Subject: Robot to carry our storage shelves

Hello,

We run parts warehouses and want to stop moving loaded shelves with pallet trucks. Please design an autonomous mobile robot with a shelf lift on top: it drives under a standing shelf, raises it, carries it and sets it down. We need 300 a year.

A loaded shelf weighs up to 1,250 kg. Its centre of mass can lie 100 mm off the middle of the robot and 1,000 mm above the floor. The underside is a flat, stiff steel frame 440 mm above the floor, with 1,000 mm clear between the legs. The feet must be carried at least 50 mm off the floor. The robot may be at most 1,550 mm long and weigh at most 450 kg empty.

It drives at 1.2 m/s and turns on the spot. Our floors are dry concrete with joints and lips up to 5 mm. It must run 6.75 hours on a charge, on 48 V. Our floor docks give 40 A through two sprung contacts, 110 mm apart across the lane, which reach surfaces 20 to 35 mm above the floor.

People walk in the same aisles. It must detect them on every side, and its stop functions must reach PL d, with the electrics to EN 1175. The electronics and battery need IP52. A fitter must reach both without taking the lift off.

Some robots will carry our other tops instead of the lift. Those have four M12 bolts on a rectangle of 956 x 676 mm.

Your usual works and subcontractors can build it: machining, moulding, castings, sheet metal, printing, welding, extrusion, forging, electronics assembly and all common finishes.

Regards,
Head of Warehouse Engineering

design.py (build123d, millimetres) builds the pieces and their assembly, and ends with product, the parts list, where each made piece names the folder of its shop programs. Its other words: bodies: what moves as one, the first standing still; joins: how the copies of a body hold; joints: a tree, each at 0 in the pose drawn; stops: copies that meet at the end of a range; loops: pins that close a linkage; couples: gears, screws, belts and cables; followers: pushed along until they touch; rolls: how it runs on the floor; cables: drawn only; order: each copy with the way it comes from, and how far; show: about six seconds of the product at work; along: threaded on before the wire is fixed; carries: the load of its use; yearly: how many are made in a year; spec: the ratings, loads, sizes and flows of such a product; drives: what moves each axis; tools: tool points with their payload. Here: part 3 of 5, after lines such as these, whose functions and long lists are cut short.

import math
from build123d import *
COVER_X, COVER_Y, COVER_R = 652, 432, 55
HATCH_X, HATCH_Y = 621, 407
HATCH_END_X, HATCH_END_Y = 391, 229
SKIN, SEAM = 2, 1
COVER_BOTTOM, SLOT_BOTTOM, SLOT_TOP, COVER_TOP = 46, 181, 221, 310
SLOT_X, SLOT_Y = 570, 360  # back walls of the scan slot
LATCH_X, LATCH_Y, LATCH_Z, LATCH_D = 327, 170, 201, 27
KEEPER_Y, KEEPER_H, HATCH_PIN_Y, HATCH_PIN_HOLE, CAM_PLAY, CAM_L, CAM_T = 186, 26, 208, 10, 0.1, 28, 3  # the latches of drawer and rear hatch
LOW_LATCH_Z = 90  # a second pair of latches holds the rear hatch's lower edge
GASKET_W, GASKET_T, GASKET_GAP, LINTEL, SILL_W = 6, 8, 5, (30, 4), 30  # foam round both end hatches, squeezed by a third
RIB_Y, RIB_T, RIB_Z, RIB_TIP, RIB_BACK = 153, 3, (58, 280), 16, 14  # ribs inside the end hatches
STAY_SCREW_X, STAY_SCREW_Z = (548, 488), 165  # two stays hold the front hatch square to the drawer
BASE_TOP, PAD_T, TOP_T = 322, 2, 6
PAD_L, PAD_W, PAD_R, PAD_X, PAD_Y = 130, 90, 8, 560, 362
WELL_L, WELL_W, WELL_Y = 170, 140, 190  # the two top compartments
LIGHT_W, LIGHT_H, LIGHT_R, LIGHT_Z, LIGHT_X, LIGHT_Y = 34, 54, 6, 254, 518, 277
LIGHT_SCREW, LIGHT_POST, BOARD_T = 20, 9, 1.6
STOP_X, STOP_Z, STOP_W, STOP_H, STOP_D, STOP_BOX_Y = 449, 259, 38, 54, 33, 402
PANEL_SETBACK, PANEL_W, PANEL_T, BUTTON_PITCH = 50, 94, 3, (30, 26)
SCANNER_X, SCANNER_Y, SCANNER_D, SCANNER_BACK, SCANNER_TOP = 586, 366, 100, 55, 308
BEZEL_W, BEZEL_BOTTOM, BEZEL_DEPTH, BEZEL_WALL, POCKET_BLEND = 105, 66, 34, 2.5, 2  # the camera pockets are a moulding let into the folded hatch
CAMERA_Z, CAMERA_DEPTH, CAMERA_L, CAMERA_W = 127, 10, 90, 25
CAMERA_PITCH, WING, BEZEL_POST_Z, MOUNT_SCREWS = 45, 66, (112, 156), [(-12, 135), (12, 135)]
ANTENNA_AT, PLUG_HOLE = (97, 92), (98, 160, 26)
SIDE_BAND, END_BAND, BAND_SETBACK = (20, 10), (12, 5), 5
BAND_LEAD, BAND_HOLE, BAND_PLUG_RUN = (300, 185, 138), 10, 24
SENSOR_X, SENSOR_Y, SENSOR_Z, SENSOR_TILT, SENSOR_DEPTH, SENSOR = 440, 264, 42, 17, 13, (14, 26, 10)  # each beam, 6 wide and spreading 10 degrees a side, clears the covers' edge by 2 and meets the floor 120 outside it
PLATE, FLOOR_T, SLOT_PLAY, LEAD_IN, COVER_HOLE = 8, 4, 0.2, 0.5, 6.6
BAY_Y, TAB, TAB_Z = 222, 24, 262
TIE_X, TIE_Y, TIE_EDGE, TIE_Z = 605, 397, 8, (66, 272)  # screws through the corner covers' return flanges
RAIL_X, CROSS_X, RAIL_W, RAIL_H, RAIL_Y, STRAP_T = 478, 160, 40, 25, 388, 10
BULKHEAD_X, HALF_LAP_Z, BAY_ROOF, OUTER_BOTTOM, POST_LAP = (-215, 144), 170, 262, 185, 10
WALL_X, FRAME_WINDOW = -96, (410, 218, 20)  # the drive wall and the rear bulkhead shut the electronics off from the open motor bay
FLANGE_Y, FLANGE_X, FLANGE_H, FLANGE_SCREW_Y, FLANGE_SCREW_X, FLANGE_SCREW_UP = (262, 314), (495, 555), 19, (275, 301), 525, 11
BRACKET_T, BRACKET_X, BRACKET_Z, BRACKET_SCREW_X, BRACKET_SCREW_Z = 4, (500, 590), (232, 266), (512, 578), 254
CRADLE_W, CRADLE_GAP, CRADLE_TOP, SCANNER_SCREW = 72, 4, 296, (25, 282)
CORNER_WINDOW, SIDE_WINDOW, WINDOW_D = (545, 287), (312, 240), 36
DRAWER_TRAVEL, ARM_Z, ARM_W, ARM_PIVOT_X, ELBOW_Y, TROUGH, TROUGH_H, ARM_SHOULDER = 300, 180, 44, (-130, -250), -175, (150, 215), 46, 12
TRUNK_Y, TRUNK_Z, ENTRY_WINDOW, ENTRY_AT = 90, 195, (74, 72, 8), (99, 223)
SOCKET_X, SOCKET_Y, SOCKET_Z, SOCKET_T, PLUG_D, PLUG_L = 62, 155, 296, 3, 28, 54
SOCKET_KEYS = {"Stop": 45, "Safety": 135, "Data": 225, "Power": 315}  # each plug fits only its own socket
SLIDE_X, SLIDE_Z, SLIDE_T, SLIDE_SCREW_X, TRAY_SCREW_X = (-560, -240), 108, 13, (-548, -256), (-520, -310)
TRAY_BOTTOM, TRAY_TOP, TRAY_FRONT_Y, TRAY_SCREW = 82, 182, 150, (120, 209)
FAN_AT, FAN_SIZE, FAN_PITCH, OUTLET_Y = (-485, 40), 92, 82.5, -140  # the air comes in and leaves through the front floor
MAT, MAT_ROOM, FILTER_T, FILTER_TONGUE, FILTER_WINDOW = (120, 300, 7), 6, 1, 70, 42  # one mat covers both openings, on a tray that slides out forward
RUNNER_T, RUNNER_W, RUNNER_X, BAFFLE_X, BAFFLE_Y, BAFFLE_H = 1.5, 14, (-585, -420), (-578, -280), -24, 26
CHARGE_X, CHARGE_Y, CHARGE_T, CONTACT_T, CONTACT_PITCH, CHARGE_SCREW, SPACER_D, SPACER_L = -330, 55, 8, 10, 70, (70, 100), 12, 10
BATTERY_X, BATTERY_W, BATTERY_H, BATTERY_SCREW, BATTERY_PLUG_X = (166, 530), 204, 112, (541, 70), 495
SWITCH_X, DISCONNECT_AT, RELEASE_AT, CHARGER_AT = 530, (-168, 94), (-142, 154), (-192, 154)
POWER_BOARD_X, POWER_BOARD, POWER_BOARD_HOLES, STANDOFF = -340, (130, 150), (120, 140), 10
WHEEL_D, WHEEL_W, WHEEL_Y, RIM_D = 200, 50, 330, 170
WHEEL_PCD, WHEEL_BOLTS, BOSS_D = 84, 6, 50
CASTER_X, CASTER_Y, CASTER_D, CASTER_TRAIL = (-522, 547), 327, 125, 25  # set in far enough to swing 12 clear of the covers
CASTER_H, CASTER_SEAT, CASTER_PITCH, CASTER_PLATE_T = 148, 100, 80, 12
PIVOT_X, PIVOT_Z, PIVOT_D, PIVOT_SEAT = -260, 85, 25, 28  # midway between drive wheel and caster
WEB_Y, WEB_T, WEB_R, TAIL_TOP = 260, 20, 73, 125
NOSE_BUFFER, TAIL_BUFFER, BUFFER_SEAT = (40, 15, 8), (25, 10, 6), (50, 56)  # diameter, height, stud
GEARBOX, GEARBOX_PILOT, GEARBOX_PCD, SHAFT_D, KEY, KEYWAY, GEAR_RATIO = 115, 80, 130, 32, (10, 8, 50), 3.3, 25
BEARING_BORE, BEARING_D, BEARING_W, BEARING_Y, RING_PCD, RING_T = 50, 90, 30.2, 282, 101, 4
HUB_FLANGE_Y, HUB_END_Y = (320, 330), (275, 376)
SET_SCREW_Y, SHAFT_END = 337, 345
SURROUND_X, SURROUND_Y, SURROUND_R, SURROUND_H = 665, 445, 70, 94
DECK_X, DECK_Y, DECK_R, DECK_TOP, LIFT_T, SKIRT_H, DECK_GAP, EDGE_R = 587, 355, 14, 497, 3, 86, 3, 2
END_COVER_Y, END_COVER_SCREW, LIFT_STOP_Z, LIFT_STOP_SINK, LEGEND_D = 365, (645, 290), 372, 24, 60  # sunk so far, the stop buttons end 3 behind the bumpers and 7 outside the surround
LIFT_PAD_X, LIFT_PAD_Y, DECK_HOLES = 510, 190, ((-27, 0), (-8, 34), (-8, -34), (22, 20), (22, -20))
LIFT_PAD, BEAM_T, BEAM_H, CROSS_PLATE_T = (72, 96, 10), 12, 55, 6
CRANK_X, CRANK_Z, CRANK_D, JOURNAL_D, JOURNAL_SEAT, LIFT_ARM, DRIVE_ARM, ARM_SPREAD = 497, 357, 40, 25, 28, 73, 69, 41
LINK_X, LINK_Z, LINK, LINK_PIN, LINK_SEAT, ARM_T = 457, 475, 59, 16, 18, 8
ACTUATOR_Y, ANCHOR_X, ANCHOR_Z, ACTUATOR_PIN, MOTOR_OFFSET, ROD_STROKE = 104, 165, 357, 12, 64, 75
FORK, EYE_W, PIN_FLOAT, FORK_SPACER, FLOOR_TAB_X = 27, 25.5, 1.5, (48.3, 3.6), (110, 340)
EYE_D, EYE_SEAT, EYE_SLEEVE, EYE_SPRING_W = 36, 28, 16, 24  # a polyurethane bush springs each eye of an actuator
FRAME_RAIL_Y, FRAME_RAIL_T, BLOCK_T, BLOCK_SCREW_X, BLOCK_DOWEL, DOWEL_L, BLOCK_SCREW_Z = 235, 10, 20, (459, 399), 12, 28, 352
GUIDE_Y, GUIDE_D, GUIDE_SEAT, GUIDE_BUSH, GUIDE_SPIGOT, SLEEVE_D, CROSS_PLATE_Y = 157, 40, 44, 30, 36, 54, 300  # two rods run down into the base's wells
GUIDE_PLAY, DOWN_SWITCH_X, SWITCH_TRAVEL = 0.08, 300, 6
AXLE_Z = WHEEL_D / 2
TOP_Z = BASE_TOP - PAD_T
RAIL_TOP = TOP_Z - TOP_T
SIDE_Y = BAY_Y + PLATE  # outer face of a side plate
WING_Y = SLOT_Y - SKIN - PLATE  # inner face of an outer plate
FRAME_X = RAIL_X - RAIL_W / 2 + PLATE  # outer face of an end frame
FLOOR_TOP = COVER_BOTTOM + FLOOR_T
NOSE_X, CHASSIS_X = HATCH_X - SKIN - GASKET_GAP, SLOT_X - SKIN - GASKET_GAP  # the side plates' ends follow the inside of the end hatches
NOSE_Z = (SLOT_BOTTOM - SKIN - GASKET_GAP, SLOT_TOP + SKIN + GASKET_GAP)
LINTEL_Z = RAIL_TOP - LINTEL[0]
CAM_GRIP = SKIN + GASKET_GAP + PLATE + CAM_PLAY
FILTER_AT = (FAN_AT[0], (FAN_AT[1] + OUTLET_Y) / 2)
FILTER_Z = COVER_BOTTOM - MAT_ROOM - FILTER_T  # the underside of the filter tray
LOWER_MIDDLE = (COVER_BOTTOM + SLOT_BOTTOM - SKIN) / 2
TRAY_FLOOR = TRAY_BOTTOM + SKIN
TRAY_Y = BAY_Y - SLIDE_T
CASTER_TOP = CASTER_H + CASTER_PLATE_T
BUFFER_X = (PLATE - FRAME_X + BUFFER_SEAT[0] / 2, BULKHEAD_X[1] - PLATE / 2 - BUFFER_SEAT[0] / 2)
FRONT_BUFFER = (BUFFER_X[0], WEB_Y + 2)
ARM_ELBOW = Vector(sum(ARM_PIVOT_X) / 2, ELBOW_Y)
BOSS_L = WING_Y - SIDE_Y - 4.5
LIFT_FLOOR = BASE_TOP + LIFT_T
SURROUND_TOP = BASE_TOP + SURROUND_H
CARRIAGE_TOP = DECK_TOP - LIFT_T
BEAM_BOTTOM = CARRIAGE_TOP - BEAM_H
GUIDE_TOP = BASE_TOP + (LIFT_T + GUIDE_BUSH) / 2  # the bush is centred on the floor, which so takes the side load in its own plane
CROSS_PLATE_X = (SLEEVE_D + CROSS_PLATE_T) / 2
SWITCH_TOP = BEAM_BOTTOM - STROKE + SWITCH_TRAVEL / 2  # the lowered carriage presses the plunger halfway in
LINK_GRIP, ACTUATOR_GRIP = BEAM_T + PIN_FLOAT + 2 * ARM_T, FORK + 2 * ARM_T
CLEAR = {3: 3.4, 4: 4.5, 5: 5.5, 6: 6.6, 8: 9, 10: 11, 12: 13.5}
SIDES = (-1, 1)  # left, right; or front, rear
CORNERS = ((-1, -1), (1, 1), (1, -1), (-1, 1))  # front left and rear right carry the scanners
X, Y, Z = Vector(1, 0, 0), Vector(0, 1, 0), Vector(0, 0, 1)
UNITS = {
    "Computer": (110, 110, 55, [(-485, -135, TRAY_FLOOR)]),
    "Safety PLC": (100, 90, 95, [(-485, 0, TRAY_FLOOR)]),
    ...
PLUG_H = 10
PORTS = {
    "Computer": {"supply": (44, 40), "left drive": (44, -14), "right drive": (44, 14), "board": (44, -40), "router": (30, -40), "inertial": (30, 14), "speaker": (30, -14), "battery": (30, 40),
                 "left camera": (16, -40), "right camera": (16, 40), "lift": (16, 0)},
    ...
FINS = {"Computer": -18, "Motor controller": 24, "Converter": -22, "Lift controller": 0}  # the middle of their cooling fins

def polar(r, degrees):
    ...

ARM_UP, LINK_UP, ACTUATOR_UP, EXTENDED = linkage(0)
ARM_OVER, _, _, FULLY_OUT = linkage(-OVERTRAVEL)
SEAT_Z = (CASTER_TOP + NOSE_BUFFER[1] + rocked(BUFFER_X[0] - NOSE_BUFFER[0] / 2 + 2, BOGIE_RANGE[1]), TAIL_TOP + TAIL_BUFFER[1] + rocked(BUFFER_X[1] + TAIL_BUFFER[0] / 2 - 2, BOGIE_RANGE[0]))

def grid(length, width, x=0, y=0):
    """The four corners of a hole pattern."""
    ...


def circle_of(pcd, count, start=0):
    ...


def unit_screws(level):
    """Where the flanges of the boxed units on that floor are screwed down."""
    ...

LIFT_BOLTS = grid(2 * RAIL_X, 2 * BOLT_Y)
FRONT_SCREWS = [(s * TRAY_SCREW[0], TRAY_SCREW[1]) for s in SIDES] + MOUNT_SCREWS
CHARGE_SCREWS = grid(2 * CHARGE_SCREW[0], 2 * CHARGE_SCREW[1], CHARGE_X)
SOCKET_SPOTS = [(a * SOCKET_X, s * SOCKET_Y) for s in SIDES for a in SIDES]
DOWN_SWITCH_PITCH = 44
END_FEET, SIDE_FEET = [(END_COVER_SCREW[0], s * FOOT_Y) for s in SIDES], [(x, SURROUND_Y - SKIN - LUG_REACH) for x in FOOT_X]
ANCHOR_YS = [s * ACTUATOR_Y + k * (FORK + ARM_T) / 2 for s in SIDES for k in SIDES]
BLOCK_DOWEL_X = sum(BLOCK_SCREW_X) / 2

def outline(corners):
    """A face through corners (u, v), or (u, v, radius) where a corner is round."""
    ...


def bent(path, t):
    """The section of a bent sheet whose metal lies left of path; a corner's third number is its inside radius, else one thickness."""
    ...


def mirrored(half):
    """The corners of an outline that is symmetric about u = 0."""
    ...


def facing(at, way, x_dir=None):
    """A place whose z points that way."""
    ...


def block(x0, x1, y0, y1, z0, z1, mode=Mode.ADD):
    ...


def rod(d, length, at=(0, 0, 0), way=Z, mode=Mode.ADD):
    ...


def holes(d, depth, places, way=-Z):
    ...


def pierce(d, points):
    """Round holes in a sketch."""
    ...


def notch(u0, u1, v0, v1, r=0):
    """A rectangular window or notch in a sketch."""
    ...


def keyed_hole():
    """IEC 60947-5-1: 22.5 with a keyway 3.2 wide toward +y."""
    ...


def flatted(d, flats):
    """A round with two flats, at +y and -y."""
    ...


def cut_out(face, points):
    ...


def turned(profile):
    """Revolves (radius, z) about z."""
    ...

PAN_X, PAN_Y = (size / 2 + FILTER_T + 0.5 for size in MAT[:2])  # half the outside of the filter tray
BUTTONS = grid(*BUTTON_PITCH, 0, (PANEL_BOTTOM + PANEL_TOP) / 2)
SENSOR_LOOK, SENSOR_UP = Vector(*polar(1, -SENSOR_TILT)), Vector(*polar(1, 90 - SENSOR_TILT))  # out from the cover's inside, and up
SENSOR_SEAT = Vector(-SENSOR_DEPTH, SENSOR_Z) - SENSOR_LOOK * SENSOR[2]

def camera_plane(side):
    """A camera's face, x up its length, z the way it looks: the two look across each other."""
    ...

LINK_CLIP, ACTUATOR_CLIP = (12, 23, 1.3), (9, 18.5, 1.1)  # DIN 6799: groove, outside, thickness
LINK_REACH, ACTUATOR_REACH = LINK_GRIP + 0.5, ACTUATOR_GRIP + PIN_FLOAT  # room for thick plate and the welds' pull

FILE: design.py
def make_hatch_gasket():
    """One loop round the rear bay's mouth, drawn free in the middle of its gap: the hatch squeezes it."""
    low, high = FLOOR_TOP + (FLOOR_T - GASKET_W) / 2, LINTEL_Z + (LINTEL[1] + GASKET_W) / 2
    give = (GASKET_T - GASKET_GAP) / 2
    nose, root, under, over = NOSE_X - give, CHASSIS_X - give, NOSE_Z[0] - give, NOSE_Z[1] + give
    leg = bent([(nose, high), (nose, over, 3), (root, over, 1), (root, under, 1), (nose, under, 3), (nose, low)], GASKET_T)
    with BuildPart() as gasket:
        for s in SIDES:
            extrude(Plane.XZ.offset(-s * BAY_Y) * leg, GASKET_W, dir=Y * s)
        for z in (low, high - GASKET_W):
            block(nose, nose + GASKET_T, -BAY_Y, BAY_Y, z, z + GASKET_W)
    return gasket.part


def make_clip(groove, outside, t, mouth=0.85):
    with BuildPart() as clip:
        with BuildSketch():
            Circle(outside / 2)
            pierce(groove, [(0, 0)])
            notch(0, outside, -mouth * groove / 2, mouth * groove / 2)
        extrude(amount=t)
    return clip.part


def make_latch_screw():
    with BuildPart() as screw:
        turned([(0, -12), (2.5, -12), (3, -11.5), (3, 0), (9.5, 0), (9.5, 2.5), (8.5, 3.5), (0, 3.5)])
        block(-10, 10, -0.8, 0.8, 1.8, 4, Mode.SUBTRACT)
    return screw.part


def make_latch_housing():
    with BuildPart() as housing:
        turned([(5, -12), (8, -12), (8, 0), (LATCH_D / 2, 0), (LATCH_D / 2, 2.5), (LATCH_D / 2 - 1, 3.5), (LATCH_D / 2 - 3, 3.5), (LATCH_D / 2 - 3, 1), (5, 1)])
        for s in SIDES:
            block(-8, 8, s * 7, s * 9, -12, 0, Mode.SUBTRACT)  # flats against turning in the hatch
        block(-1.5, 9, -1.5, 9, -12, -10, Mode.SUBTRACT)  # a quarter turn for the insert's key
    return housing.part


def make_latch_insert():
    with BuildPart() as insert:
        turned([(0, -CAM_GRIP), (6, -CAM_GRIP), (6, -12.05), (4.97, -12.05), (4.97, 1.03), (LATCH_D / 2 - 3.03, 1.03), (LATCH_D / 2 - 3.03, 3.5), (0, 3.5)])
        block(0, 7, -1.5, 1.5, -12.05, -10.05)
        block(-3, 3, -3, 3, 0.2 - CAM_GRIP - CAM_T, -CAM_GRIP)
        block(-1.2, 1.2, -LATCH_D / 2, LATCH_D / 2, 1.8, 4, Mode.SUBTRACT)
        holes(4, 11, [(0, 0, -CAM_GRIP - CAM_T)], Z)
    return insert.part


def make_latch_cam():
    """Its tongue has a ramp on both edges."""
    with BuildPart() as cam:
        extrude(Plane.YZ.offset(-7) * outline(mirrored([(7, -CAM_T), (7, -2), (3.5, 0)])), CAM_L + 7, dir=X)
        block(-3.03, 3.03, -3.03, 3.03, -CAM_T, 0, Mode.SUBTRACT)
    return cam.part


def make_buffer(d, height, stud):
    with BuildPart() as buffer:
        turned([(0, -stud - 2), (stud / 2, -stud - 2), (stud / 2, 0), (d / 2, 0), (d / 2, height, 2), (0, height)])
    return buffer.part


# ---------------------------------------------------------------- Bought: wheels, casters and drives

GEARBOX_FACE = WEB_Y - WEB_T / 2
MOTOR_Y, BRAKE_Y, ENCODER_Y, SUN_Y = (58, 150), 30, 9, 200
KEY_Y = BEARING_Y + KEY[2] / 2 + 2


def make_tread(d, rim, width, edge):
    with BuildPart() as tread:
        turned([(rim / 2, -width / 2), (d / 2, -width / 2, edge), (d / 2, width / 2, edge), (rim / 2, width / 2)])
    return tread.part


def make_wheel_rim():
    r, inner, outer, web = RIM_D / 2, WHEEL_Y - WHEEL_W / 2, WHEEL_Y + WHEEL_W / 2, HUB_FLANGE_Y[1]
    with BuildPart() as rim:
        turned([(BOSS_D / 2, web + 0.5), (BOSS_D / 2 + 0.5, web), (r - 8, web, 4), (r - 6, inner), (r, inner), (r, outer), (r - 6, outer), (r - 9, web + 12, 4), (BOSS_D / 2, web + 12)])
        holes(CLEAR[8], 12, [(*p, web + 12) for p in circle_of(WHEEL_PCD, WHEEL_BOLTS, 30)])
    return rim.part


def make_hub_cap():
    with BuildPart() as cap:
        turned([(0, 0), (SHAFT_D / 2 - 2, 0), (SHAFT_D / 2 - 2, -8), (SHAFT_D / 2 - 0.5, -8), (SHAFT_D / 2 + 0.7, -6), (SHAFT_D / 2 + 0.7, 0), (21, 0), (21, 2), (18, 4), (0, 4)])
    return cap.part


def make_bearing_inner():
    r = BEARING_BORE / 2
    with BuildPart() as ring:
        turned([(r, 0, 1), (32, 0), (32, BEARING_W), (r, BEARING_W, 1)])
    return ring.part


def make_bearing_outer():
    with BuildPart() as ring:  # with its balls and seals
        turned([(32.03, 1), (39, 1), (39, 0), (BEARING_D / 2, 0, 1), (BEARING_D / 2, BEARING_W, 1), (39, BEARING_W), (39, BEARING_W - 1), (32.03, BEARING_W - 1)])
    return ring.part


def make_gearbox_housing():
    with BuildPart() as housing:
        for size, corner, start, end in ((GEARBOX, 8, GEARBOX_FACE - 18, GEARBOX_FACE), (GEARBOX - 4, 22, MOTOR_Y[1] + 14, GEARBOX_FACE - 18), (GEARBOX, 8, MOTOR_Y[1], MOTOR_Y[1] + 14)):
            with BuildSketch(Plane.XY.offset(start)) as section:
                Rectangle(size, size)
                chamfer(section.vertices(), corner)
            extrude(amount=end - start)
        rod(GEARBOX_PILOT - 0.04, 5, (0, 0, GEARBOX_FACE))
        holes(45, 60, [(0, 0, SUN_Y - 0.5)], Z)
        holes(20, 60, [(0, 0, MOTOR_Y[1])], Z)
        holes(8, 18, [(*p, GEARBOX_FACE) for p in circle_of(GEARBOX_PCD, 4, 45)])
    return housing.part


def make_gearbox_output():
    with BuildPart() as shaft:
        turned([(0, SUN_Y), (22.47, SUN_Y), (22.47, WEB_Y + 4), (SHAFT_D / 2 - 0.01, WEB_Y + 4), (SHAFT_D / 2 - 0.01, SHAFT_END - 1), (SHAFT_D / 2 - 1, SHAFT_END), (0, SHAFT_END)])
        with BuildSketch(Plane.YZ.offset(SHAFT_D / 2 - 5)), Locations((0, KEY_Y)):
            SlotOverall(KEY[2] + 0.2, KEY[0] - 0.03, rotation=90)  # 10 P9
        extrude(amount=KEY[1], mode=Mode.SUBTRACT)
    return shaft.part


def make_key():
    with BuildPart() as key:
        with BuildSketch(Plane.YZ.offset(SHAFT_D / 2 - 5)), Locations((0, KEY_Y)):
            SlotOverall(KEY[2], KEY[0], rotation=90)
        extrude(amount=KEY[1])
    return key.part


def make_motor_stator():
    """With its housing and end shields; y is up."""
    start, end = MOTOR_Y
    with BuildPart() as stator:
        with BuildSketch(Plane.XY.offset(start)) as section:
            Rectangle(100, 100)
            chamfer(section.vertices(), 14)
        extrude(amount=end - start)
        holes(61, end - start - 22, [(0, 0, start + 11)], Z)
        holes(20, end - start, [(0, 0, start)], Z)
        rod(24, 14, (0, 50, end - 30), Y)  # socket
    return stator.part


def make_motor_rotor():
    start, end = MOTOR_Y
    with BuildPart() as rotor:
        turned([(0, ENCODER_Y + 6), (5, ENCODER_Y + 6), (5, BRAKE_Y + 1), (9.97, BRAKE_Y + 1), (9.97, start + 11.3), (30, start + 11.3), (30, end - 11.3), (9.97, end - 11.3), (9.97, SUN_Y - 0.5), (0, SUN_Y - 0.5)])
    return rotor.part


def make_motor_brake():
    with BuildPart() as brake:
        rod(88, MOTOR_Y[0] - BRAKE_Y, (0, 0, BRAKE_Y))
        Hole(10.5)
        rod(14, 20, (0, 40, (BRAKE_Y + MOTOR_Y[0]) / 2), Y)
    return brake.part


def make_motor_encoder():
    with BuildPart() as encoder:
        rod(58, BRAKE_Y - ENCODER_Y, (0, 0, ENCODER_Y))
        holes(10.2, BRAKE_Y - ENCODER_Y - 5, [(0, 0, BRAKE_Y)])
        rod(14, 20, (0, 25, (ENCODER_Y + BRAKE_Y) / 2), Y)
    return encoder.part


CASTER_TREAD_W, CASTER_GAP, CASTER_RIM, CASTER_AXLE = 25, 12, 100, 20


def make_caster_plate():
    with BuildPart() as plate:
        with BuildSketch(Plane.XY.offset(CASTER_H)):
            RectangleRounded(CASTER_SEAT, CASTER_SEAT, 10)
            pierce(CLEAR[8], grid(CASTER_PITCH, CASTER_PITCH))
        extrude(amount=-6)
        turned([(0, CASTER_H - 6), (30, CASTER_H - 6), (30, CASTER_H - 10), (34, CASTER_H - 10), (34, CASTER_H - 16), (0, CASTER_H - 16)])  # inner race of the swivel bearing
    return plate.part


def make_caster_fork():
    top, under = CASTER_H - 6.05, CASTER_D + 2
    with BuildPart() as fork:
        turned([(0, under), (42, under), (42, top), (30.05, top), (30.05, CASTER_H - 9.95), (34.05, CASTER_H - 9.95), (34.05, CASTER_H - 16.05), (0, CASTER_H - 16.05)])
        with BuildSketch(Plane.XZ):
            add(outline([(-36, under), (CASTER_TRAIL - 16, CASTER_D / 2 - 24, 15), (CASTER_TRAIL + 26, CASTER_D / 2 - 24, 20), (40, under)]))
        extrude(amount=CASTER_GAP / 2 - 1, both=True)
        for s in SIDES:  # the axle, with a collar each side of each wheel
            at, head = Vector(CASTER_TRAIL, 0, CASTER_D / 2), CASTER_GAP / 2 + CASTER_TREAD_W - 3
            rod(CASTER_AXLE + 8, CASTER_GAP / 2 - 0.05, at, Y * s)
            rod(CASTER_AXLE - 0.05, head, at, Y * s)
            rod(CASTER_AXLE + 8, 2.9, at + Y * s * (head + 0.05), Y * s)
    return fork.part


def make_caster_wheel():
    """One wheel centre with its bearings, from its middle plane; z points outward."""
    half, r, bore = CASTER_TREAD_W / 2, CASTER_RIM / 2, CASTER_AXLE / 2
    with BuildPart() as wheel:
        turned([(bore, half - 3), (18, half - 3), (20, half - 8), (r - 6, half - 8), (r - 4, half), (r, half), (r, -half), (bore, -half)])
    return wheel.part


ROD_D, TUBE_END, NUT_D, NUT_L, ROD_L = 25, 245, 32, 20, 150  # the rod's nut lies ROD_L behind its eye
ACTUATOR_SOCKET = (14, MOTOR_OFFSET + 8, 0)


def make_actuator_case():
    """x runs from the rear eye along the rod; the motor lies toward +y. The nut's chamber ends the stroke inside the actuator."""
    with BuildPart() as case:
        with BuildSketch(Plane.YZ.offset(24)), Locations((MOTOR_OFFSET / 2, 0)):
            RectangleRounded(MOTOR_OFFSET + 68, 64, 28)
        extrude(amount=76)
        rod(42, TUBE_END - 100, (100, 0, 0), X)
        rod(54, 105, (100, MOTOR_OFFSET, 0), X)
        rod(18, 10, ACTUATOR_SOCKET, X)
        with BuildSketch(Plane.XZ):
            Circle(EYE_D / 2)
            Rectangle(24, 28, align=(Align.MIN, Align.CENTER))
            pierce(EYE_SEAT, [(0, 0)])
        extrude(amount=EYE_W / 2, both=True)
        holes(ROD_D + 0.1, TUBE_END - FULLY_OUT + ROD_L, [(TUBE_END, 0, 0)], -X)
        holes(NUT_D + 0.1, ROD_STROKE + NUT_L, [(FULLY_OUT - ROD_L, 0, 0)], -X)
    return case.part


def make_actuator_rod():
    """x as on the case, from the middle of its eye."""
    with BuildPart() as ram:
        rod(ROD_D, ROD_L - 22, (-22, 0, 0), -X)
        rod(NUT_D, NUT_L, (-ROD_L, 0, 0), -X)
        with BuildSketch(Plane.XZ):
            Circle(EYE_D / 2)
            Rectangle(22, 26, align=(Align.MAX, Align.CENTER))
            pierce(EYE_SEAT, [(0, 0)])
        extrude(amount=EYE_W / 2, both=True)
    return ram.part


# ---------------------------------------------------------------- Bought: sensors, switches and electronics


def make_unit(name):
    """A boxed unit on its mounting flanges, with its leads' plugs on top."""
    length, width, height, places = UNITS[name]
    with BuildPart() as unit:
        with BuildSketch():
            RectangleRounded(length + 24, width, 4)
            pierce(CLEAR[3 if places[0][2] == LIFT_FLOOR else 4], grid(length + 12, width - 14))
        extrude(amount=3)
        if name == "Contactor":
            rod(width - 2, height - 10)
            for s in SIDES:
                rod(14, height, (s * 15, 0, 0))
        else:
            with BuildSketch():
                RectangleRounded(length, width, 4)
            extrude(amount=height)
        if name == "Speaker":
            Cone(34, 12, 12, align=(Align.CENTER, Align.CENTER, Align.MIN), mode=Mode.SUBTRACT)  # it sounds down through the floor
        elif name in FINS:
            with Locations((FINS[name], 0, height)), GridLocations(0, 9, 1, int(width / 9) - 1):
                Box(length / 2, 5, 12, mode=Mode.SUBTRACT)  # cooling fins
        elif name == "Safety PLC":
            with Locations((0, 0, height)), GridLocations(0, 22.5, 1, 3):
                Box(length, 1, 30, mode=Mode.SUBTRACT)  # four modules side by side
        for x, y in PORTS.get(name, {}).values():
            block(x - 5, x + 5, y - 6, y + 6, height, height + PLUG_H)
    return unit.part


def make_battery():
    with BuildPart() as battery:
        with BuildSketch(Plane.YZ.offset(BATTERY_X[0])), Locations((0, BATTERY_H / 2)):
            RectangleRounded(BATTERY_W, BATTERY_H, 6)
        extrude(amount=BATTERY_X[1] - BATTERY_X[0])
        chamfer(battery.edges().group_by(Axis.X)[0], 4)  # leads it into the tray
        block(BATTERY_X[1], BATTERY_SCREW[0] + 11, -BATTERY_SCREW[1] - 15, BATTERY_SCREW[1] + 15, 0, 4)
        block(BATTERY_X[1], BATTERY_X[1] + 22, -50, 50, 60, 72)  # handle
        block(BATTERY_X[1], BATTERY_X[1] + 14, -42, 42, 60, 72, Mode.SUBTRACT)
        block(BATTERY_PLUG_X - 20, BATTERY_PLUG_X + 20, -92, 92, BATTERY_H, BATTERY_H + 10)  # plugs
        holes(7.5, 4, [(BATTERY_SCREW[0], s * BATTERY_SCREW[1], 4) for s in SIDES])
    return battery.part


def make_fan():
    with BuildPart() as fan:
        with BuildSketch():
            RectangleRounded(FAN_SIZE, FAN_SIZE, 5)
            pierce(FAN_SIZE - 5, [(0, 0)])
            pierce(CLEAR[4], grid(FAN_PITCH, FAN_PITCH))
        extrude(amount=25)
        rod(34, 23, (0, 0, 2))
        block(-45, 45, -2, 2, 22, 25)
        block(-2, 2, -45, 45, 22, 25)
        with Locations((0, 0, 11)), PolarLocations(28, 7), Locations(Rot(35, 0, 0)):
            Box(26, 20, 1.5)
    return fan.part


def make_filter_mat():
    """Drawn free: its tray presses it against the floor."""
    with BuildPart() as mat:
        with BuildSketch():
            Rectangle(*MAT[:2])
        extrude(amount=MAT[2])
    return mat.part


def make_antenna():
    with BuildPart() as antenna:
        block(0, 1.5, -5, 5, -22, 22)
    return antenna.part


def make_slide_outer():
    """The web lies at y = 0, the runner toward -y."""
    with BuildPart() as channel:
        block(*SLIDE_X, -SLIDE_T + 2, 0, -22.5, 22.5)
        block(*SLIDE_X, -SLIDE_T, -4.5, -16, 16, Mode.SUBTRACT)
        block(SLIDE_X[1] - 10 - DRAWER_TRAVEL, SLIDE_X[1] - 2, -4.5, -2.5, 6, 12, Mode.SUBTRACT)  # its ends stop the runner
        holes(CLEAR[4], 4.5, [(x, 0, 0) for x in SLIDE_SCREW_X], -Y)
    return channel.part


def make_slide_runner():
    with BuildPart() as runner:
        block(*SLIDE_X, -SLIDE_T, -4.55, -15.95, 15.95)
        block(SLIDE_X[1] - 10, SLIDE_X[1] - 2, -4.55, -2.7, 6.2, 11.8)
        block(*SLIDE_X, -7.5, -4, -4.5, 4.5, Mode.SUBTRACT)  # it passes over the heads of the channel's screws
        holes(4, SLIDE_T, [(x, 0, 0) for x in TRAY_SCREW_X], -Y)
        holes(9, SLIDE_T, [(x, 0, 0) for x in SLIDE_SCREW_X], -Y)
    return runner.part


def make_scanner():
    """Head down, x the way it looks."""
    r = SCANNER_D / 2 + 3
    with BuildPart() as body:
        with BuildSketch(Plane.XY.offset(SLOT_TOP + 2 * SKIN)):
            add(outline([(-SCANNER_BACK, -r, 8), (r, -r, r), (r, r, r), (-SCANNER_BACK, r, 8)]))
        extrude(amount=SCANNER_TOP - SLOT_TOP - 2 * SKIN)
        holes(5, 10, [(-SCANNER_BACK, s * SCANNER_SCREW[0], SCANNER_SCREW[1]) for s in SIDES], X)
    return body.part


def make_scanner_window():
    r = SCANNER_D / 2
    with BuildPart() as hood:
        turned([(0, SLOT_BOTTOM + 0.5), (r, SLOT_BOTTOM + 0.5, 2), (r, SLOT_BOTTOM + 8, 4), (r - 9, SLOT_TOP - 4), (r - 9, SLOT_TOP + 2 * SKIN), (0, SLOT_TOP + 2 * SKIN)])
    return hood.part


def make_camera():
    with BuildPart() as camera:
        with BuildSketch():
            SlotOverall(CAMERA_L, CAMERA_W)
        extrude(amount=-CAMERA_W)
        holes(9, 0.5, [(x, 0, 0) for x in (-34, -16, 14, 34)])
        holes(3, 5, [(k * CAMERA_PITCH / 2, 0, -CAMERA_W) for k in SIDES], Z)
    return camera.part


def make_proximity_sensor():
    """Its back lies at z = 0, and it looks along z."""
    width, length, depth = SENSOR
    with BuildPart() as sensor:
        block(-width / 2, width / 2, -4, length - 4, 0, depth)
        holes(6, 1, [(0, 0, depth)])
    return sensor.part


def make_band_socket():
    """In its self-adhesive clip, which hangs under z = 0; the plug comes from -x."""
    with BuildPart() as socket:
        block(-24, -6, -6, 6, -3, 0)
        rod(9.5, 30, (0, 0, -7), -X)
    return socket.part


def make_band_plug():
    with BuildPart() as plug:
        rod(9.5, 26, (-30, 0, -7), -X)
    return plug.part


def make_status_band(length, section):
    with BuildPart() as band:
        extrude(Plane.YZ * outline([(0, 0), (section[0], 0), (section[0], section[1], 2), (0, section[1], 2)]), length / 2, both=True)
    return band.part

def make_stop_housing():
    """Stands on z = 0, the button toward +y."""
    with BuildPart() as housing:
        with BuildSketch(Plane.XZ), Locations((0, 32)):
            RectangleRounded(STOP_W + 4, 64, 4)
        extrude(amount=24, both=True)
        rod(22, 9, (0, 24, STOP_Z - SLOT_TOP - SKIN), Y)
        holes(4, 9, [(0, y, 0) for y in (-14, 14)], Z)
    return housing.part


def make_stop_knob():
    with BuildPart() as knob:
        turned([(0, 0), (STOP_D / 2 - 3, 0), (STOP_D / 2, 3), (STOP_D / 2, 17, 3), (0, 18)])
        holes(12, 20, [(*p, 19) for p in circle_of(STOP_D + 10, 8, 22.5)])  # flutes, to twist it free
    return knob.part


def make_lift_stop_body():
    with BuildPart() as body:
        turned([(0, -46), (10, -46), (10, -16), (11, -16), (11, 1.5), (14.5, 1.5), (14.5, 13), (0, 13)])
        block(-1.5, 1.5, 10, 12.7, 0.2 - SKIN, 1.5)
    return body.part


def make_legend():
    with BuildPart() as legend:
        with BuildSketch():
            Circle(LEGEND_D / 2)
            cut_out(keyed_hole(), [(0, 0)])
        extrude(amount=1.5)
    return legend.part


def make_panel_switch(d, head, body, knob=None, key=None):
    """A switch or socket with a threaded neck, which a rib or two flats keep from turning; head and body are (diameter, length) in front of the panel and behind it; key is the angle of a socket's coding."""
    with BuildPart() as switch:
        if d == 22:
            rod(d, 12, way=-Z)
            block(-1.5, 1.5, 10, 12.7, 0.2 - PANEL_T, 0)
        else:
            extrude(flatted(d, d - 2), 12, dir=-Z)
        rod(*head)
        rod(*body, (0, 0, -12), -Z)
        if knob:
            block(-knob[0] / 2, knob[0] / 2, -knob[1] / 2, knob[1] / 2, head[1], head[1] + knob[2])
        if key is not None:
            holes(18.2, 8, [(0, 0, head[1])])
            holes(4.2, 8, [(*polar(9, key), head[1])])
    return switch.part


def make_socket(key):
    return make_panel_switch(22, (28, 10), (20, 14), key=key)


def make_battery_switch():
    """Its body lies behind the panel, below z = 0."""
    with BuildPart() as switch:
        rod(56, 48, way=-Z)
        rod(22, 14)
        block(-1.5, 1.5, 10, 12.7, 0, PANEL_T - 0.2)
        block(-9, 9, -4, 4, 14, 30)
    return switch.part


def make_plug(key):
    with BuildPart() as plug:
        turned([(0, -7), (9, -7), (9, 0), (PLUG_D / 2 - 1, 0), (PLUG_D / 2, 1), (PLUG_D / 2, PLUG_L - 10), (11, PLUG_L - 8), (7, PLUG_L), (0, PLUG_L)])
        rod(4, 7, (*polar(9, key), 0), -Z)
    return plug.part


def make_down_switch():
    height = SWITCH_TOP - LIFT_FLOOR - 9
    with BuildPart() as switch:
        block(-28, 28, -8, 8, 0, 3)
        block(-15, 15, -8, 8, 0, height)
        holes(7.06, 16 + SWITCH_TRAVEL, [(0, 0, height)])
        holes(CLEAR[3], 3, [(k * DOWN_SWITCH_PITCH / 2, 0, 3) for k in SIDES])
    return switch.part


def make_switch_plunger():
    with BuildPart() as plunger:
        turned([(0, -25), (3.5, -25), (3.5, 0, 2), (0, 0)])
    return plunger.part


# ---------------------------------------------------------------- Where each copy stands: left before right, front before rear


def about(sign):
    """A half turn about the upright middle, for the opposite end or side."""
    return Rot(0, 0, 180 if sign < 0 else 0)


def over(sign):
    """A flat piece turned over for the left side."""
    return Rot(180 if sign < 0 else 0, 0, 0)


def upright(at, way):
    """z points that way, y up."""
    return facing(at, way, Z.cross(way))


def axle(side, y=0, x=0, z=AXLE_Z):
    return upright((x, side * y, z), Y * side)


def on_front_crank(radius, angle, y):
    u, v = polar(radius, angle)
    return Vector(u - CRANK_X, y, v + CRANK_Z)


def lying(at, angle):
    """A lever in an upright plane along the robot, raised by that angle."""
    u, v = polar(1, angle)
    return facing(at, -Y, (u, 0, v))


def along_actuator(at, side):
    u, v = polar(1, ACTUATOR_UP)
    return facing(at, Vector(u, 0, v).cross(Y * -side), (u, 0, v))


def within(places, *inner):
    return [p * q for p in places for q in inner]


def upon(points, z):
    return [Pos(x, y, z) for x, y in points]


UNDER = Rot(180, 0, 0)
HALVES = [about(1), about(-1)]
LIFT_ENDS = [(end, s) for end in HALVES for s in SIDES]  # the four actuators, and the four pairs of links
AXLES = [axle(s) for s in SIDES]
CASTERS = [Pos(x, s * CASTER_Y, 0) for x in CASTER_X for s in SIDES]
CASTER_WHEELS = within(CASTERS, *[axle(s, (CASTER_GAP + CASTER_TREAD_W) / 2, CASTER_TRAIL, CASTER_D / 2) for s in SIDES])
LIGHTS = [p for a, b in CORNERS for p in (upright((a * COVER_X, b * LIGHT_Y, LIGHT_Z), X * a), upright((a * LIGHT_X, b * COVER_Y, LIGHT_Z), Y * b))]
STOP_BOXES = [Pos(a * STOP_X, b * STOP_BOX_Y, SLOT_TOP + SKIN) * about(b) for a, b in CORNERS]
LIFT_STOPS = [upright((a * (SURROUND_X - LIFT_STOP_SINK), 0, LIFT_STOP_Z), X * a) for a in SIDES]
PANEL = upright(Vector(COVER_X, -COVER_Y) - Vector(*polar(PANEL_SETBACK, -45)), X - Y)
SCANNERS = [about(a) * Pos(SCANNER_X, SCANNER_Y) * Rot(0, 0, 45) for a in SIDES]
SIDE_HATCHES = [about(s) * Pos(0, HATCH_Y) for s in SIDES]
END_HATCHES = [about(a) * Pos(HATCH_X, 0) * Rot(0, 0, -90) for a in SIDES]
CAMERAS = [Pos(-HATCH_X, 0) * camera_plane(s).location for s in SIDES]
SOCKETS = [Pos(x, y, SOCKET_Z) * about(y) for x, y in SOCKET_SPOTS]
SLIDES = [Pos(0, s * BAY_Y, SLIDE_Z) * over(s) for s in SIDES]
GUIDES = [(0, s * GUIDE_Y) for s in SIDES]
BOSSES = [axle(s, (SIDE_Y + WING_Y) / 2, PIVOT_X, PIVOT_Z) for s in SIDES]
KEEPERS = [axle(s, WING_Y + PLATE, PIVOT_X, PIVOT_Z) for s in SIDES]
LINK_EYES = [end * upright(p, Y * s) for end, s in LIFT_ENDS for p in (on_front_crank(LIFT_ARM, ARM_UP, s * LIFT_PAD_Y), (-LINK_X, s * LIFT_PAD_Y, LINK_Z))]
ROD_EYES = [end * upright(on_front_crank(DRIVE_ARM, ARM_UP + ARM_SPREAD, s * ACTUATOR_Y), Y * -s) for end, s in LIFT_ENDS]
CASE_EYES = [end * upright((-ANCHOR_X, s * ACTUATOR_Y, ANCHOR_Z), Y * -s) for end, s in LIFT_ENDS]
COVER_LUGS = [Pos(END_COVER_SCREW[0], s * END_COVER_SCREW[1], SURROUND_TOP - LIFT_T) for s in SIDES]
FEET = upon(END_FEET, LIFT_FLOOR + PLATE) + within(upon(SIDE_FEET, LIFT_FLOOR + PLATE), Rot(0, 0, 90))
TERMINALS = upon([(CHARGE_X, s * CHARGE_Y) for s in SIDES], COVER_BOTTOM - CHARGE_T + SPACER_L)
CONTACT_HOLES = upon(grid(CONTACT_PITCH, 2 * CHARGE_Y, CHARGE_X), COVER_BOTTOM)
LATCH_ROWS = ((-1, SLOT_X, LATCH_Z), (1, SLOT_X, LATCH_Z), (1, HATCH_X, LOW_LATCH_Z))  # end, face and height of each pair
LATCHES = [upright((a * x, s * LATCH_Y, z), X * a) * about(a * s) for a, x, z in LATCH_ROWS for s in SIDES]  # each cam points outward
STAY_HOLES = [facing((-x, s * TRAY_Y, STAY_SCREW_Z), Y * s) for s in SIDES for x in STAY_SCREW_X]
CORNER_STAYS = [Pos(a * (HATCH_END_X - PLATE / 2), 0) * about(s) for s in SIDES for a in SIDES]
LOWER_TIES, UPPER_TIES = ([p for a, b in CORNERS for p in (facing((a * TIE_X, b * SIDE_Y, z), Y * b), facing((a * HATCH_END_X, b * TIE_Y, z), X * a))] for z in TIE_Z)
BRACKET_HOLES = within(HALVES[::-1], *[facing((x, SIDE_Y, BRACKET_SCREW_Z), Y) for x in BRACKET_SCREW_X])
CORNER_GROMMETS, SIDE_GROMMETS = ([upright((a * x, b * (BAY_Y + PLATE / 2), z), Y * b) for a, b in CORNERS] for x, z in (CORNER_WINDOW, SIDE_WINDOW))
DISCONNECT, RELEASE, CHARGER = (upright((SWITCH_X + PANEL_T, *at), X) for at in (DISCONNECT_AT, RELEASE_AT, CHARGER_AT))
HATCH_PINS = [facing((CHASSIS_X, s * HATCH_PIN_Y, LATCH_Z), X) for s in SIDES]
ARM_ENDS = [Vector(x, TRUNK_Y) for x in ARM_PIVOT_X]
CABLE_ARMS = [facing(ARM_ELBOW + Z * (ARM_Z + k * SKIN), Z, end - ARM_ELBOW) for k, end in enumerate(ARM_ENDS)]
ARM_JOINTS = [Pos(ARM_ENDS[0] + Z * ARM_Z), Pos(ARM_ELBOW + Z * (ARM_Z + SKIN)), Pos(ARM_ENDS[1] + Z * (ARM_Z + SKIN))]  # at the chassis, the elbow and the drawer
BAND_HOLES = (within(SIDE_HATCHES, Pos(BAND_LEAD[0], SLOT_Y - HATCH_Y + BAND_SETBACK + SIDE_BAND[0] / 2, SLOT_BOTTOM))
              + [place * Pos(along, SLOT_X - HATCH_X + BAND_SETBACK + END_BAND[0] / 2, SLOT_BOTTOM) for place, along in zip(END_HATCHES, BAND_LEAD[1:])])
BAND_PLUGS = within(BAND_HOLES[:2] + BAND_HOLES[3:], Pos(-BAND_PLUG_RUN, 0, -SKIN))  # on the three hatches that lift off
BATTERY_HOLES = [(BATTERY_SCREW[0], s * BATTERY_SCREW[1]) for s in SIDES]
SENSOR_BRACKETS = [p for a, b in CORNERS for p in (Pos(a * (COVER_X - SKIN), b * SENSOR_Y) * about(a), Pos(a * SENSOR_X, b * (COVER_Y - SKIN)) * Rot(0, 0, 90 * b))]
SENSORS = within(SENSOR_BRACKETS, upright((SENSOR_SEAT.X, 0, SENSOR_SEAT.Y), Vector(SENSOR_LOOK.X, 0, SENSOR_LOOK.Y)))
DOWN_SWITCHES = [(a * DOWN_SWITCH_X, a * LIFT_PAD_Y) for a in SIDES]

PLACES = {
    "Side plate": [Pos(0, s * (BAY_Y + PLATE / 2)) for s in SIDES],
    "Outer plate": [Pos(0, s * (WING_Y + PLATE / 2)) for s in SIDES],
    "Front bulkhead": [Pos(BULKHEAD_X[0], 0)],
    "Rear bulkhead": [Pos(BULKHEAD_X[1], 0)],
    "Drive wall": [Pos(WALL_X, 0)],
    "Buffer seat": [Pos(x, s * (SIDE_Y + BUFFER_SEAT[1] / 2), z) for s in SIDES for x, z in zip(BUFFER_X, SEAT_Z)],
    "Lintel": within(HALVES[::-1], Pos(NOSE_X - LINTEL[0], 0, LINTEL_Z)),
    "Sill": within(HALVES[::-1], Pos(0, 0, FLOOR_TOP)),
    "Arm lug": ARM_JOINTS[:1],
    "Front frame": [about(-1) * Pos(FRAME_X - PLATE / 2, 0)],
    "Rear frame": [Pos(FRAME_X - PLATE / 2, 0)],
    "End rail": [Pos(a * RAIL_X, 0, RAIL_TOP) for a in SIDES],
    "Middle rail": [Pos(CROSS_X, 0, RAIL_TOP)],
    "Strap": [Pos(-CROSS_X, 0, RAIL_TOP)],
    "Front floor": [Pos(0, 0, COVER_BOTTOM)],
    "Middle floor": [Pos(0, 0, COVER_BOTTOM)],
    "Rear floor": [Pos(0, 0, COVER_BOTTOM)],
    "Rear caster plate": [Pos(0, 0, CASTER_H + CASTER_PLATE_T / 2) * over(s) for s in SIDES],
    "Latch keeper": [about(a) * Pos(x - SKIN - GASKET_GAP, 0, z) * over(a * s) for a, x, z in LATCH_ROWS for s in SIDES],
    "Hatch pin": HATCH_PINS,
    "Hatch grommet": within(HATCH_PINS, Pos(0, 0, SLOT_X - SKIN / 2 - CHASSIS_X)),
    "Hatch gasket": HALVES[::-1],
    "Corner post": CORNER_STAYS,
    "Corner lug": CORNER_STAYS,
    "Corner grommet": CORNER_GROMMETS,
    "Side grommet": SIDE_GROMMETS,
    "Front cable entry": [upright((WALL_X, *ENTRY_AT), X)],
    "Rear cable entry": [upright((BULKHEAD_X[1] - PLATE / 2, *ENTRY_AT), X)],
    "Inner cable arm": CABLE_ARMS[:1],
    "Outer cable arm": CABLE_ARMS[1:],
    "Arm screw": ARM_JOINTS,
    "Arm nut": [place * Pos(0, 0, -t) * UNDER for place, t in zip(ARM_JOINTS, (FLOOR_T, SKIN, SKIN))],
    "Socket plate": within(HALVES[::-1], Pos(0, WELL_Y, SOCKET_Z - SOCKET_T)),
    "Switch panel": [Pos(SWITCH_X, 0)],
    "Battery tray": [Pos(0, 0, FLOOR_TOP)],
    "Battery": [Pos(0, 0, FLOOR_TOP + SKIN)],
    "Battery nut": within(upon(BATTERY_HOLES, COVER_BOTTOM), UNDER),
    "Charge block": [Pos(CHARGE_X, 0, COVER_BOTTOM - CHARGE_T)],
    "Charge contact": [Pos(CHARGE_X, s * CHARGE_Y, COVER_BOTTOM - CHARGE_T - CONTACT_T) for s in SIDES],
    "Contact spacer": within(TERMINALS, UNDER),
    "Contact washer": TERMINALS + CONTACT_HOLES,
    "Fan": [Pos(*FAN_AT, FLOOR_TOP)],
    "Air baffle": [Pos(0, BAFFLE_Y, FLOOR_TOP)],
    "Filter runner": [Pos(sum(RUNNER_X) / 2, FILTER_AT[1] + s * (PAN_Y + 1)) * about(s) for s in SIDES],
    "Filter tray": [Pos(*FILTER_AT, FILTER_Z)],
    "Filter mat": [Pos(*FILTER_AT, FILTER_Z + FILTER_T)],
    "Battery switch": [DISCONNECT * Pos(0, 0, -PANEL_T)],
    "Brake release switch": [RELEASE],
    "Charge socket": [CHARGER],
    **{f"{name} socket": [place] for name, place in zip(SOCKET_KEYS, SOCKETS)},
    **{f"{name} plug": [place * Pos(0, 0, 10)] for name, place in zip(SOCKET_KEYS, SOCKETS)},
    "Panel nut": [DISCONNECT] + within([RELEASE, CHARGER], Pos(0, 0, -PANEL_T) * UNDER)
    + within(SOCKETS, Pos(0, 0, -SOCKET_T) * UNDER) + within(LIFT_STOPS, Pos(0, 0, -SKIN) * UNDER),
    **{name: [Pos(*p) for p in unit[3]] for name, unit in UNITS.items()},
    "Drawer": [Pos()],
    "Drawer nut": within(upon(unit_screws(TRAY_FLOOR), TRAY_BOTTOM), UNDER) + [facing((2 * SKIN - SLOT_X, y, z), X) for y, z in FRONT_SCREWS],
    "Drawer grommet": [upright((1.5 * SKIN - SLOT_X, s * PLUG_HOLE[0], PLUG_HOLE[1]), X) for s in SIDES],
    "Latch housing": LATCHES,
    "Latch insert": LATCHES,
    "Latch nut": within(LATCHES, Pos(0, 0, -SKIN) * UNDER),
    "Latch cam": within(LATCHES, Pos(0, 0, -CAM_GRIP)),
    "Antenna": [Pos(BEZEL_WALL - HATCH_X, s * ANTENNA_AT[0], ANTENNA_AT[1]) for s in SIDES],
    "Slide channel": SLIDES,
    "Slide runner": SLIDES,
    "Standoff": upon(grid(*POWER_BOARD_HOLES, POWER_BOARD_X), TRAY_BOTTOM),
    "Power board": [Pos(POWER_BOARD_X, 0, TRAY_BOTTOM + STANDOFF)],
    "Camera bezel": [Pos(-HATCH_X, 0)],
    "Camera bracket": [Pos(-HATCH_X, 0)],
    "Depth camera": CAMERAS,
    "Front hatch": END_HATCHES[:1],
    "Rear hatch": END_HATCHES[1:],
    "Hatch rib": [about(a) * Pos(0, a * s * (RIB_Y + RIB_T / 2)) for a in SIDES for s in SIDES],
    "Hatch stay": [about(-1) * Pos(0, -s * (TRAY_Y - SKIN - RIB_T / 2)) for s in SIDES],
    "Stay nut": STAY_HOLES,
    "Side hatch": SIDE_HATCHES,
    "Side light band": within(SIDE_HATCHES, Pos(0, SLOT_Y - HATCH_Y + BAND_SETBACK, SLOT_BOTTOM)),
    "End light band": within(END_HATCHES, Pos(0, SLOT_X - HATCH_X + BAND_SETBACK, SLOT_BOTTOM)),
    "Band socket": BAND_PLUGS,
    "Band plug": BAND_PLUGS,
    "Latch screw": [upright((a * LATCH_X, s * SLOT_Y, LATCH_Z), Y * s) for s in SIDES for a in SIDES],
    "Lower corner": [Pos(0, 0, LOWER_MIDDLE) * about(a) * over(a * b) for a, b in CORNERS],
    "Lower corner nut": within(LOWER_TIES, Pos(0, 0, SKIN)),
    "Upper corner nut": within(UPPER_TIES, Pos(0, 0, SKIN)),
    "Scanner lid": HALVES[::-1],
    "Plain lid": HALVES,
    "Scanner corner": HALVES[::-1],
    "Panel corner": HALVES[:1],
    "Plain corner": HALVES[1:],
    "Scanner shelf": HALVES[::-1],
    "Plain shelf": HALVES,
    "Control panel": [PANEL],
    "Key switch": [PANEL * Pos(*BUTTONS[0])],
    "Push button": [PANEL * Pos(*p) for p in BUTTONS[1:]],
    "Button nut": [PANEL * Pos(*p, -PANEL_T) * UNDER for p in BUTTONS],
    "Light lens": LIGHTS,
    "Light board": within(LIGHTS, Pos(0, 0, -LIGHT_POST - BOARD_T)),
    "Stop button housing": STOP_BOXES,
    "Stop button": within(STOP_BOXES, upright((0, 33, STOP_Z - SLOT_TOP - SKIN), Y)),
    "Sensor bracket": SENSOR_BRACKETS,
    "Proximity sensor": SENSORS,
    "Scanner bracket": HALVES[::-1],
    "Scanner cradle": SCANNERS,
    "Bracket nut": within(BRACKET_HOLES, Pos(0, 0, BRACKET_T)),
    "Safety scanner": SCANNERS,
    "Scanner window": SCANNERS,
    "Top cover": [Pos(0, 0, RAIL_TOP)],
    "Top pad": upon(grid(2 * PAD_X, 2 * PAD_Y) + [(0, -PAD_Y), (0, PAD_Y), (-PAD_X, 0), (PAD_X, 0), (0, 0)], TOP_Z),
    "Scanner corner bumper": HALVES[::-1],
    "Plain corner bumper": HALVES,
    "Side bumper": SIDE_HATCHES,
    "End bumper": END_HATCHES,
    "Bogie web": [Pos(0, s * WEB_Y) for s in SIDES],
    "Bogie boss": BOSSES,
    "Bogie plate": [Pos(0, 0, CASTER_H + CASTER_PLATE_T / 2) * over(s) for s in SIDES],
    "Bogie bush": within(BOSSES, Pos(0, 0, -BOSS_L / 2), UNDER * Pos(0, 0, -BOSS_L / 2)),
    "Nose buffer": [Pos(FRONT_BUFFER[0], s * FRONT_BUFFER[1], CASTER_TOP) for s in SIDES],
    "Tail buffer": [Pos(BUFFER_X[1], s * WEB_Y, TAIL_TOP) for s in SIDES],
    "Pivot pin": [axle(s, 0, PIVOT_X, PIVOT_Z) for s in SIDES],
    "Keeper plate": KEEPERS,
    **dict.fromkeys(("Gearbox housing", "Gearbox output", "Shaft key", "Motor stator", "Motor rotor", "Motor brake", "Motor encoder", "Bearing housing", "Wheel hub", "Wheel rim"), AXLES),
    "Wheel bearing inner": within(AXLES, Pos(0, 0, BEARING_Y)),
    "Wheel bearing outer": within(AXLES, Pos(0, 0, BEARING_Y)),
    "Bearing ring": within(AXLES, Pos(0, 0, BEARING_Y + BEARING_W)),
    "Hub circlip": within(AXLES, Pos(0, 0, BEARING_Y - 2)),
    "Hub cap": within(AXLES, Pos(0, 0, HUB_END_Y[1])),
    "Drive tyre": within(AXLES, Pos(0, 0, WHEEL_Y)),
    "Caster plate": CASTERS,
    "Caster fork": CASTERS,
    "Caster wheel": CASTER_WHEELS,
    "Caster tyre": CASTER_WHEELS,
    "Lift floor": [Pos(0, 0, BASE_TOP)],
    "Plug grommet": upon(SOCKET_SPOTS, BASE_TOP + LIFT_T / 2),
    "Surround wall": within(HALVES, Pos(0, 0, BASE_TOP)),
    "Stop pocket": within(HALVES, Pos(0, 0, BASE_TOP)),
    "Surround side": within(HALVES, Pos(0, 0, SURROUND_TOP - LIFT_T)),
    "Surround end": within(HALVES, Pos(0, 0, SURROUND_TOP - LIFT_T)),
    "Frame rail": [Pos(0, s * (FRAME_RAIL_Y + FRAME_RAIL_T / 2)) for s in SIDES],
    "Anchor plate": [Pos(0, y) for y in ANCHOR_YS],
    "Guide housing": upon(GUIDES, GUIDE_TOP),
    "Sole plate": within(HALVES, Pos(0, 0, TOP_Z)),
    "Cover lug": within(HALVES, *COVER_LUGS, *FEET),
    "Lift washer": upon(LIFT_BOLTS, LIFT_FLOOR),
    "Lift stop body": LIFT_STOPS,
    "Lift stop legend": LIFT_STOPS,
    "Lift stop button": within(LIFT_STOPS, Pos(0, 0, 13)),
    "Down switch": upon(DOWN_SWITCHES, LIFT_FLOOR),
    "Switch plunger": upon(DOWN_SWITCHES, SWITCH_TOP),
    "Pivot block": [end * about(-1) * Pos(0, -s * (FRAME_RAIL_Y - BLOCK_T / 2)) for end, s in LIFT_ENDS],
    "Block dowel": [end * axle(s, FRAME_RAIL_Y + FRAME_RAIL_T - DOWEL_L, -BLOCK_DOWEL_X, BLOCK_SCREW_Z) for end, s in LIFT_ENDS],
    "Crank bush": [end * axle(s, FRAME_RAIL_Y - BLOCK_T, -CRANK_X, CRANK_Z) for end, s in LIFT_ENDS],
    "Crankshaft": [end * lying(on_front_crank(0, 0, 0), ARM_UP) for end in HALVES],
    "Lift arm": [end * lying(on_front_crank(0, 0, s * LIFT_PAD_Y), ARM_UP) for end, s in LIFT_ENDS],
    "Drive arm": [end * lying(on_front_crank(0, 0, s * (ACTUATOR_Y + k * (FORK + ARM_T) / 2)), ARM_UP + ARM_SPREAD) for end, s in LIFT_ENDS for k in SIDES],
    "Fork spacer": [end * lying(on_front_crank(0, 0, s * ACTUATOR_Y), ARM_UP) for end, s in LIFT_ENDS],
    "Link": [end * lying(on_front_crank(LIFT_ARM, ARM_UP, s * (LIFT_PAD_Y + k * (LINK_GRIP - ARM_T) / 2)), LINK_UP) for end, s in LIFT_ENDS for k in SIDES],
    "Link bush": within(LINK_EYES, Pos(0, 0, -BEAM_T / 2)),
    "Link pin": within(LINK_EYES, Pos(0, 0, LINK_GRIP / 2)),
    "Link clip": within(LINK_EYES, Pos(0, 0, LINK_GRIP / 2 - LINK_REACH - LINK_CLIP[2]) * Rot(0, 0, -90)),
    "Actuator case": [end * along_actuator((-ANCHOR_X, s * ACTUATOR_Y, ANCHOR_Z), s) for end, s in LIFT_ENDS],
    "Actuator rod": [end * along_actuator(on_front_crank(DRIVE_ARM, ARM_UP + ARM_SPREAD, s * ACTUATOR_Y), s) for end, s in LIFT_ENDS],
    "Eye spring": within(ROD_EYES + CASE_EYES, Pos(0, 0, -EYE_SPRING_W / 2)),
    "Eye sleeve": within(ROD_EYES + CASE_EYES, Pos(0, 0, -EYE_W / 2)),
    "Actuator pin": within(ROD_EYES + CASE_EYES, Pos(0, 0, ACTUATOR_GRIP / 2)),
    "Actuator clip": within(ROD_EYES + CASE_EYES, Pos(0, 0, ACTUATOR_GRIP / 2 - ACTUATOR_REACH - ACTUATOR_CLIP[2]) * Rot(0, 0, -90)),
    "Lift beam": [Pos(0, s * LIFT_PAD_Y) for s in SIDES],
    "Cross plate": [Pos(a * CROSS_PLATE_X, 0) for a in SIDES],
    "Cross wing": [Pos(a * CROSS_PLATE_X, 0) * about(s) for s in SIDES for a in SIDES],
    "Lifting pad": [about(a) * Pos(LIFT_PAD_X, a * s * LIFT_PAD_Y, CARRIAGE_TOP) for s in SIDES for a in SIDES],
    "Guide sleeve": upon(GUIDES, BEAM_BOTTOM),
    "Guide rod": upon(GUIDES, BEAM_BOTTOM),
    "Guide bush": upon(GUIDES, GUIDE_TOP - GUIDE_BUSH),
    "Deck": [Pos(0, 0, DECK_TOP)],
    "Deck skirt": within(HALVES, Pos(0, 0, CARRIAGE_TOP)),
}


def flange_screws(z):
    return [p for a, b in CORNERS for p in [facing((a * (FRAME_X + SKIN), b * y, z), X * a) for y in FLANGE_SCREW_Y] + [facing((a * FLANGE_SCREW_X, b * (SIDE_Y + SKIN), z), Y * b)]]


SCREWS = {  # standard, thread, length, places
    "Fan screw": ("ISO4762", 4, 30, upon(grid(FAN_PITCH, FAN_PITCH, *FAN_AT), FLOOR_TOP + 25)),
    "Charge block screw": ("ISO4762", 4, 12, within(upon(CHARGE_SCREWS, COVER_BOTTOM - CHARGE_T), UNDER)),
    "Terminal screw": ("ISO4762", 6, 20, within(TERMINALS, Pos(0, 0, 1.6))),
    "Contact screw": ("ISO4762", 6, 16, within(CONTACT_HOLES, Pos(0, 0, 1.6))),
    "Battery screw": ("ISO4762", 6, 14, upon(BATTERY_HOLES, FLOOR_TOP + SKIN + 4)),
    "Floor unit screw": ("ISO7380", 4, 8, upon(unit_screws(FLOOR_TOP), FLOOR_TOP + 3)),
    "Drawer unit screw": ("ISO7380", 4, 8, upon(unit_screws(TRAY_FLOOR), TRAY_FLOOR + 3)),
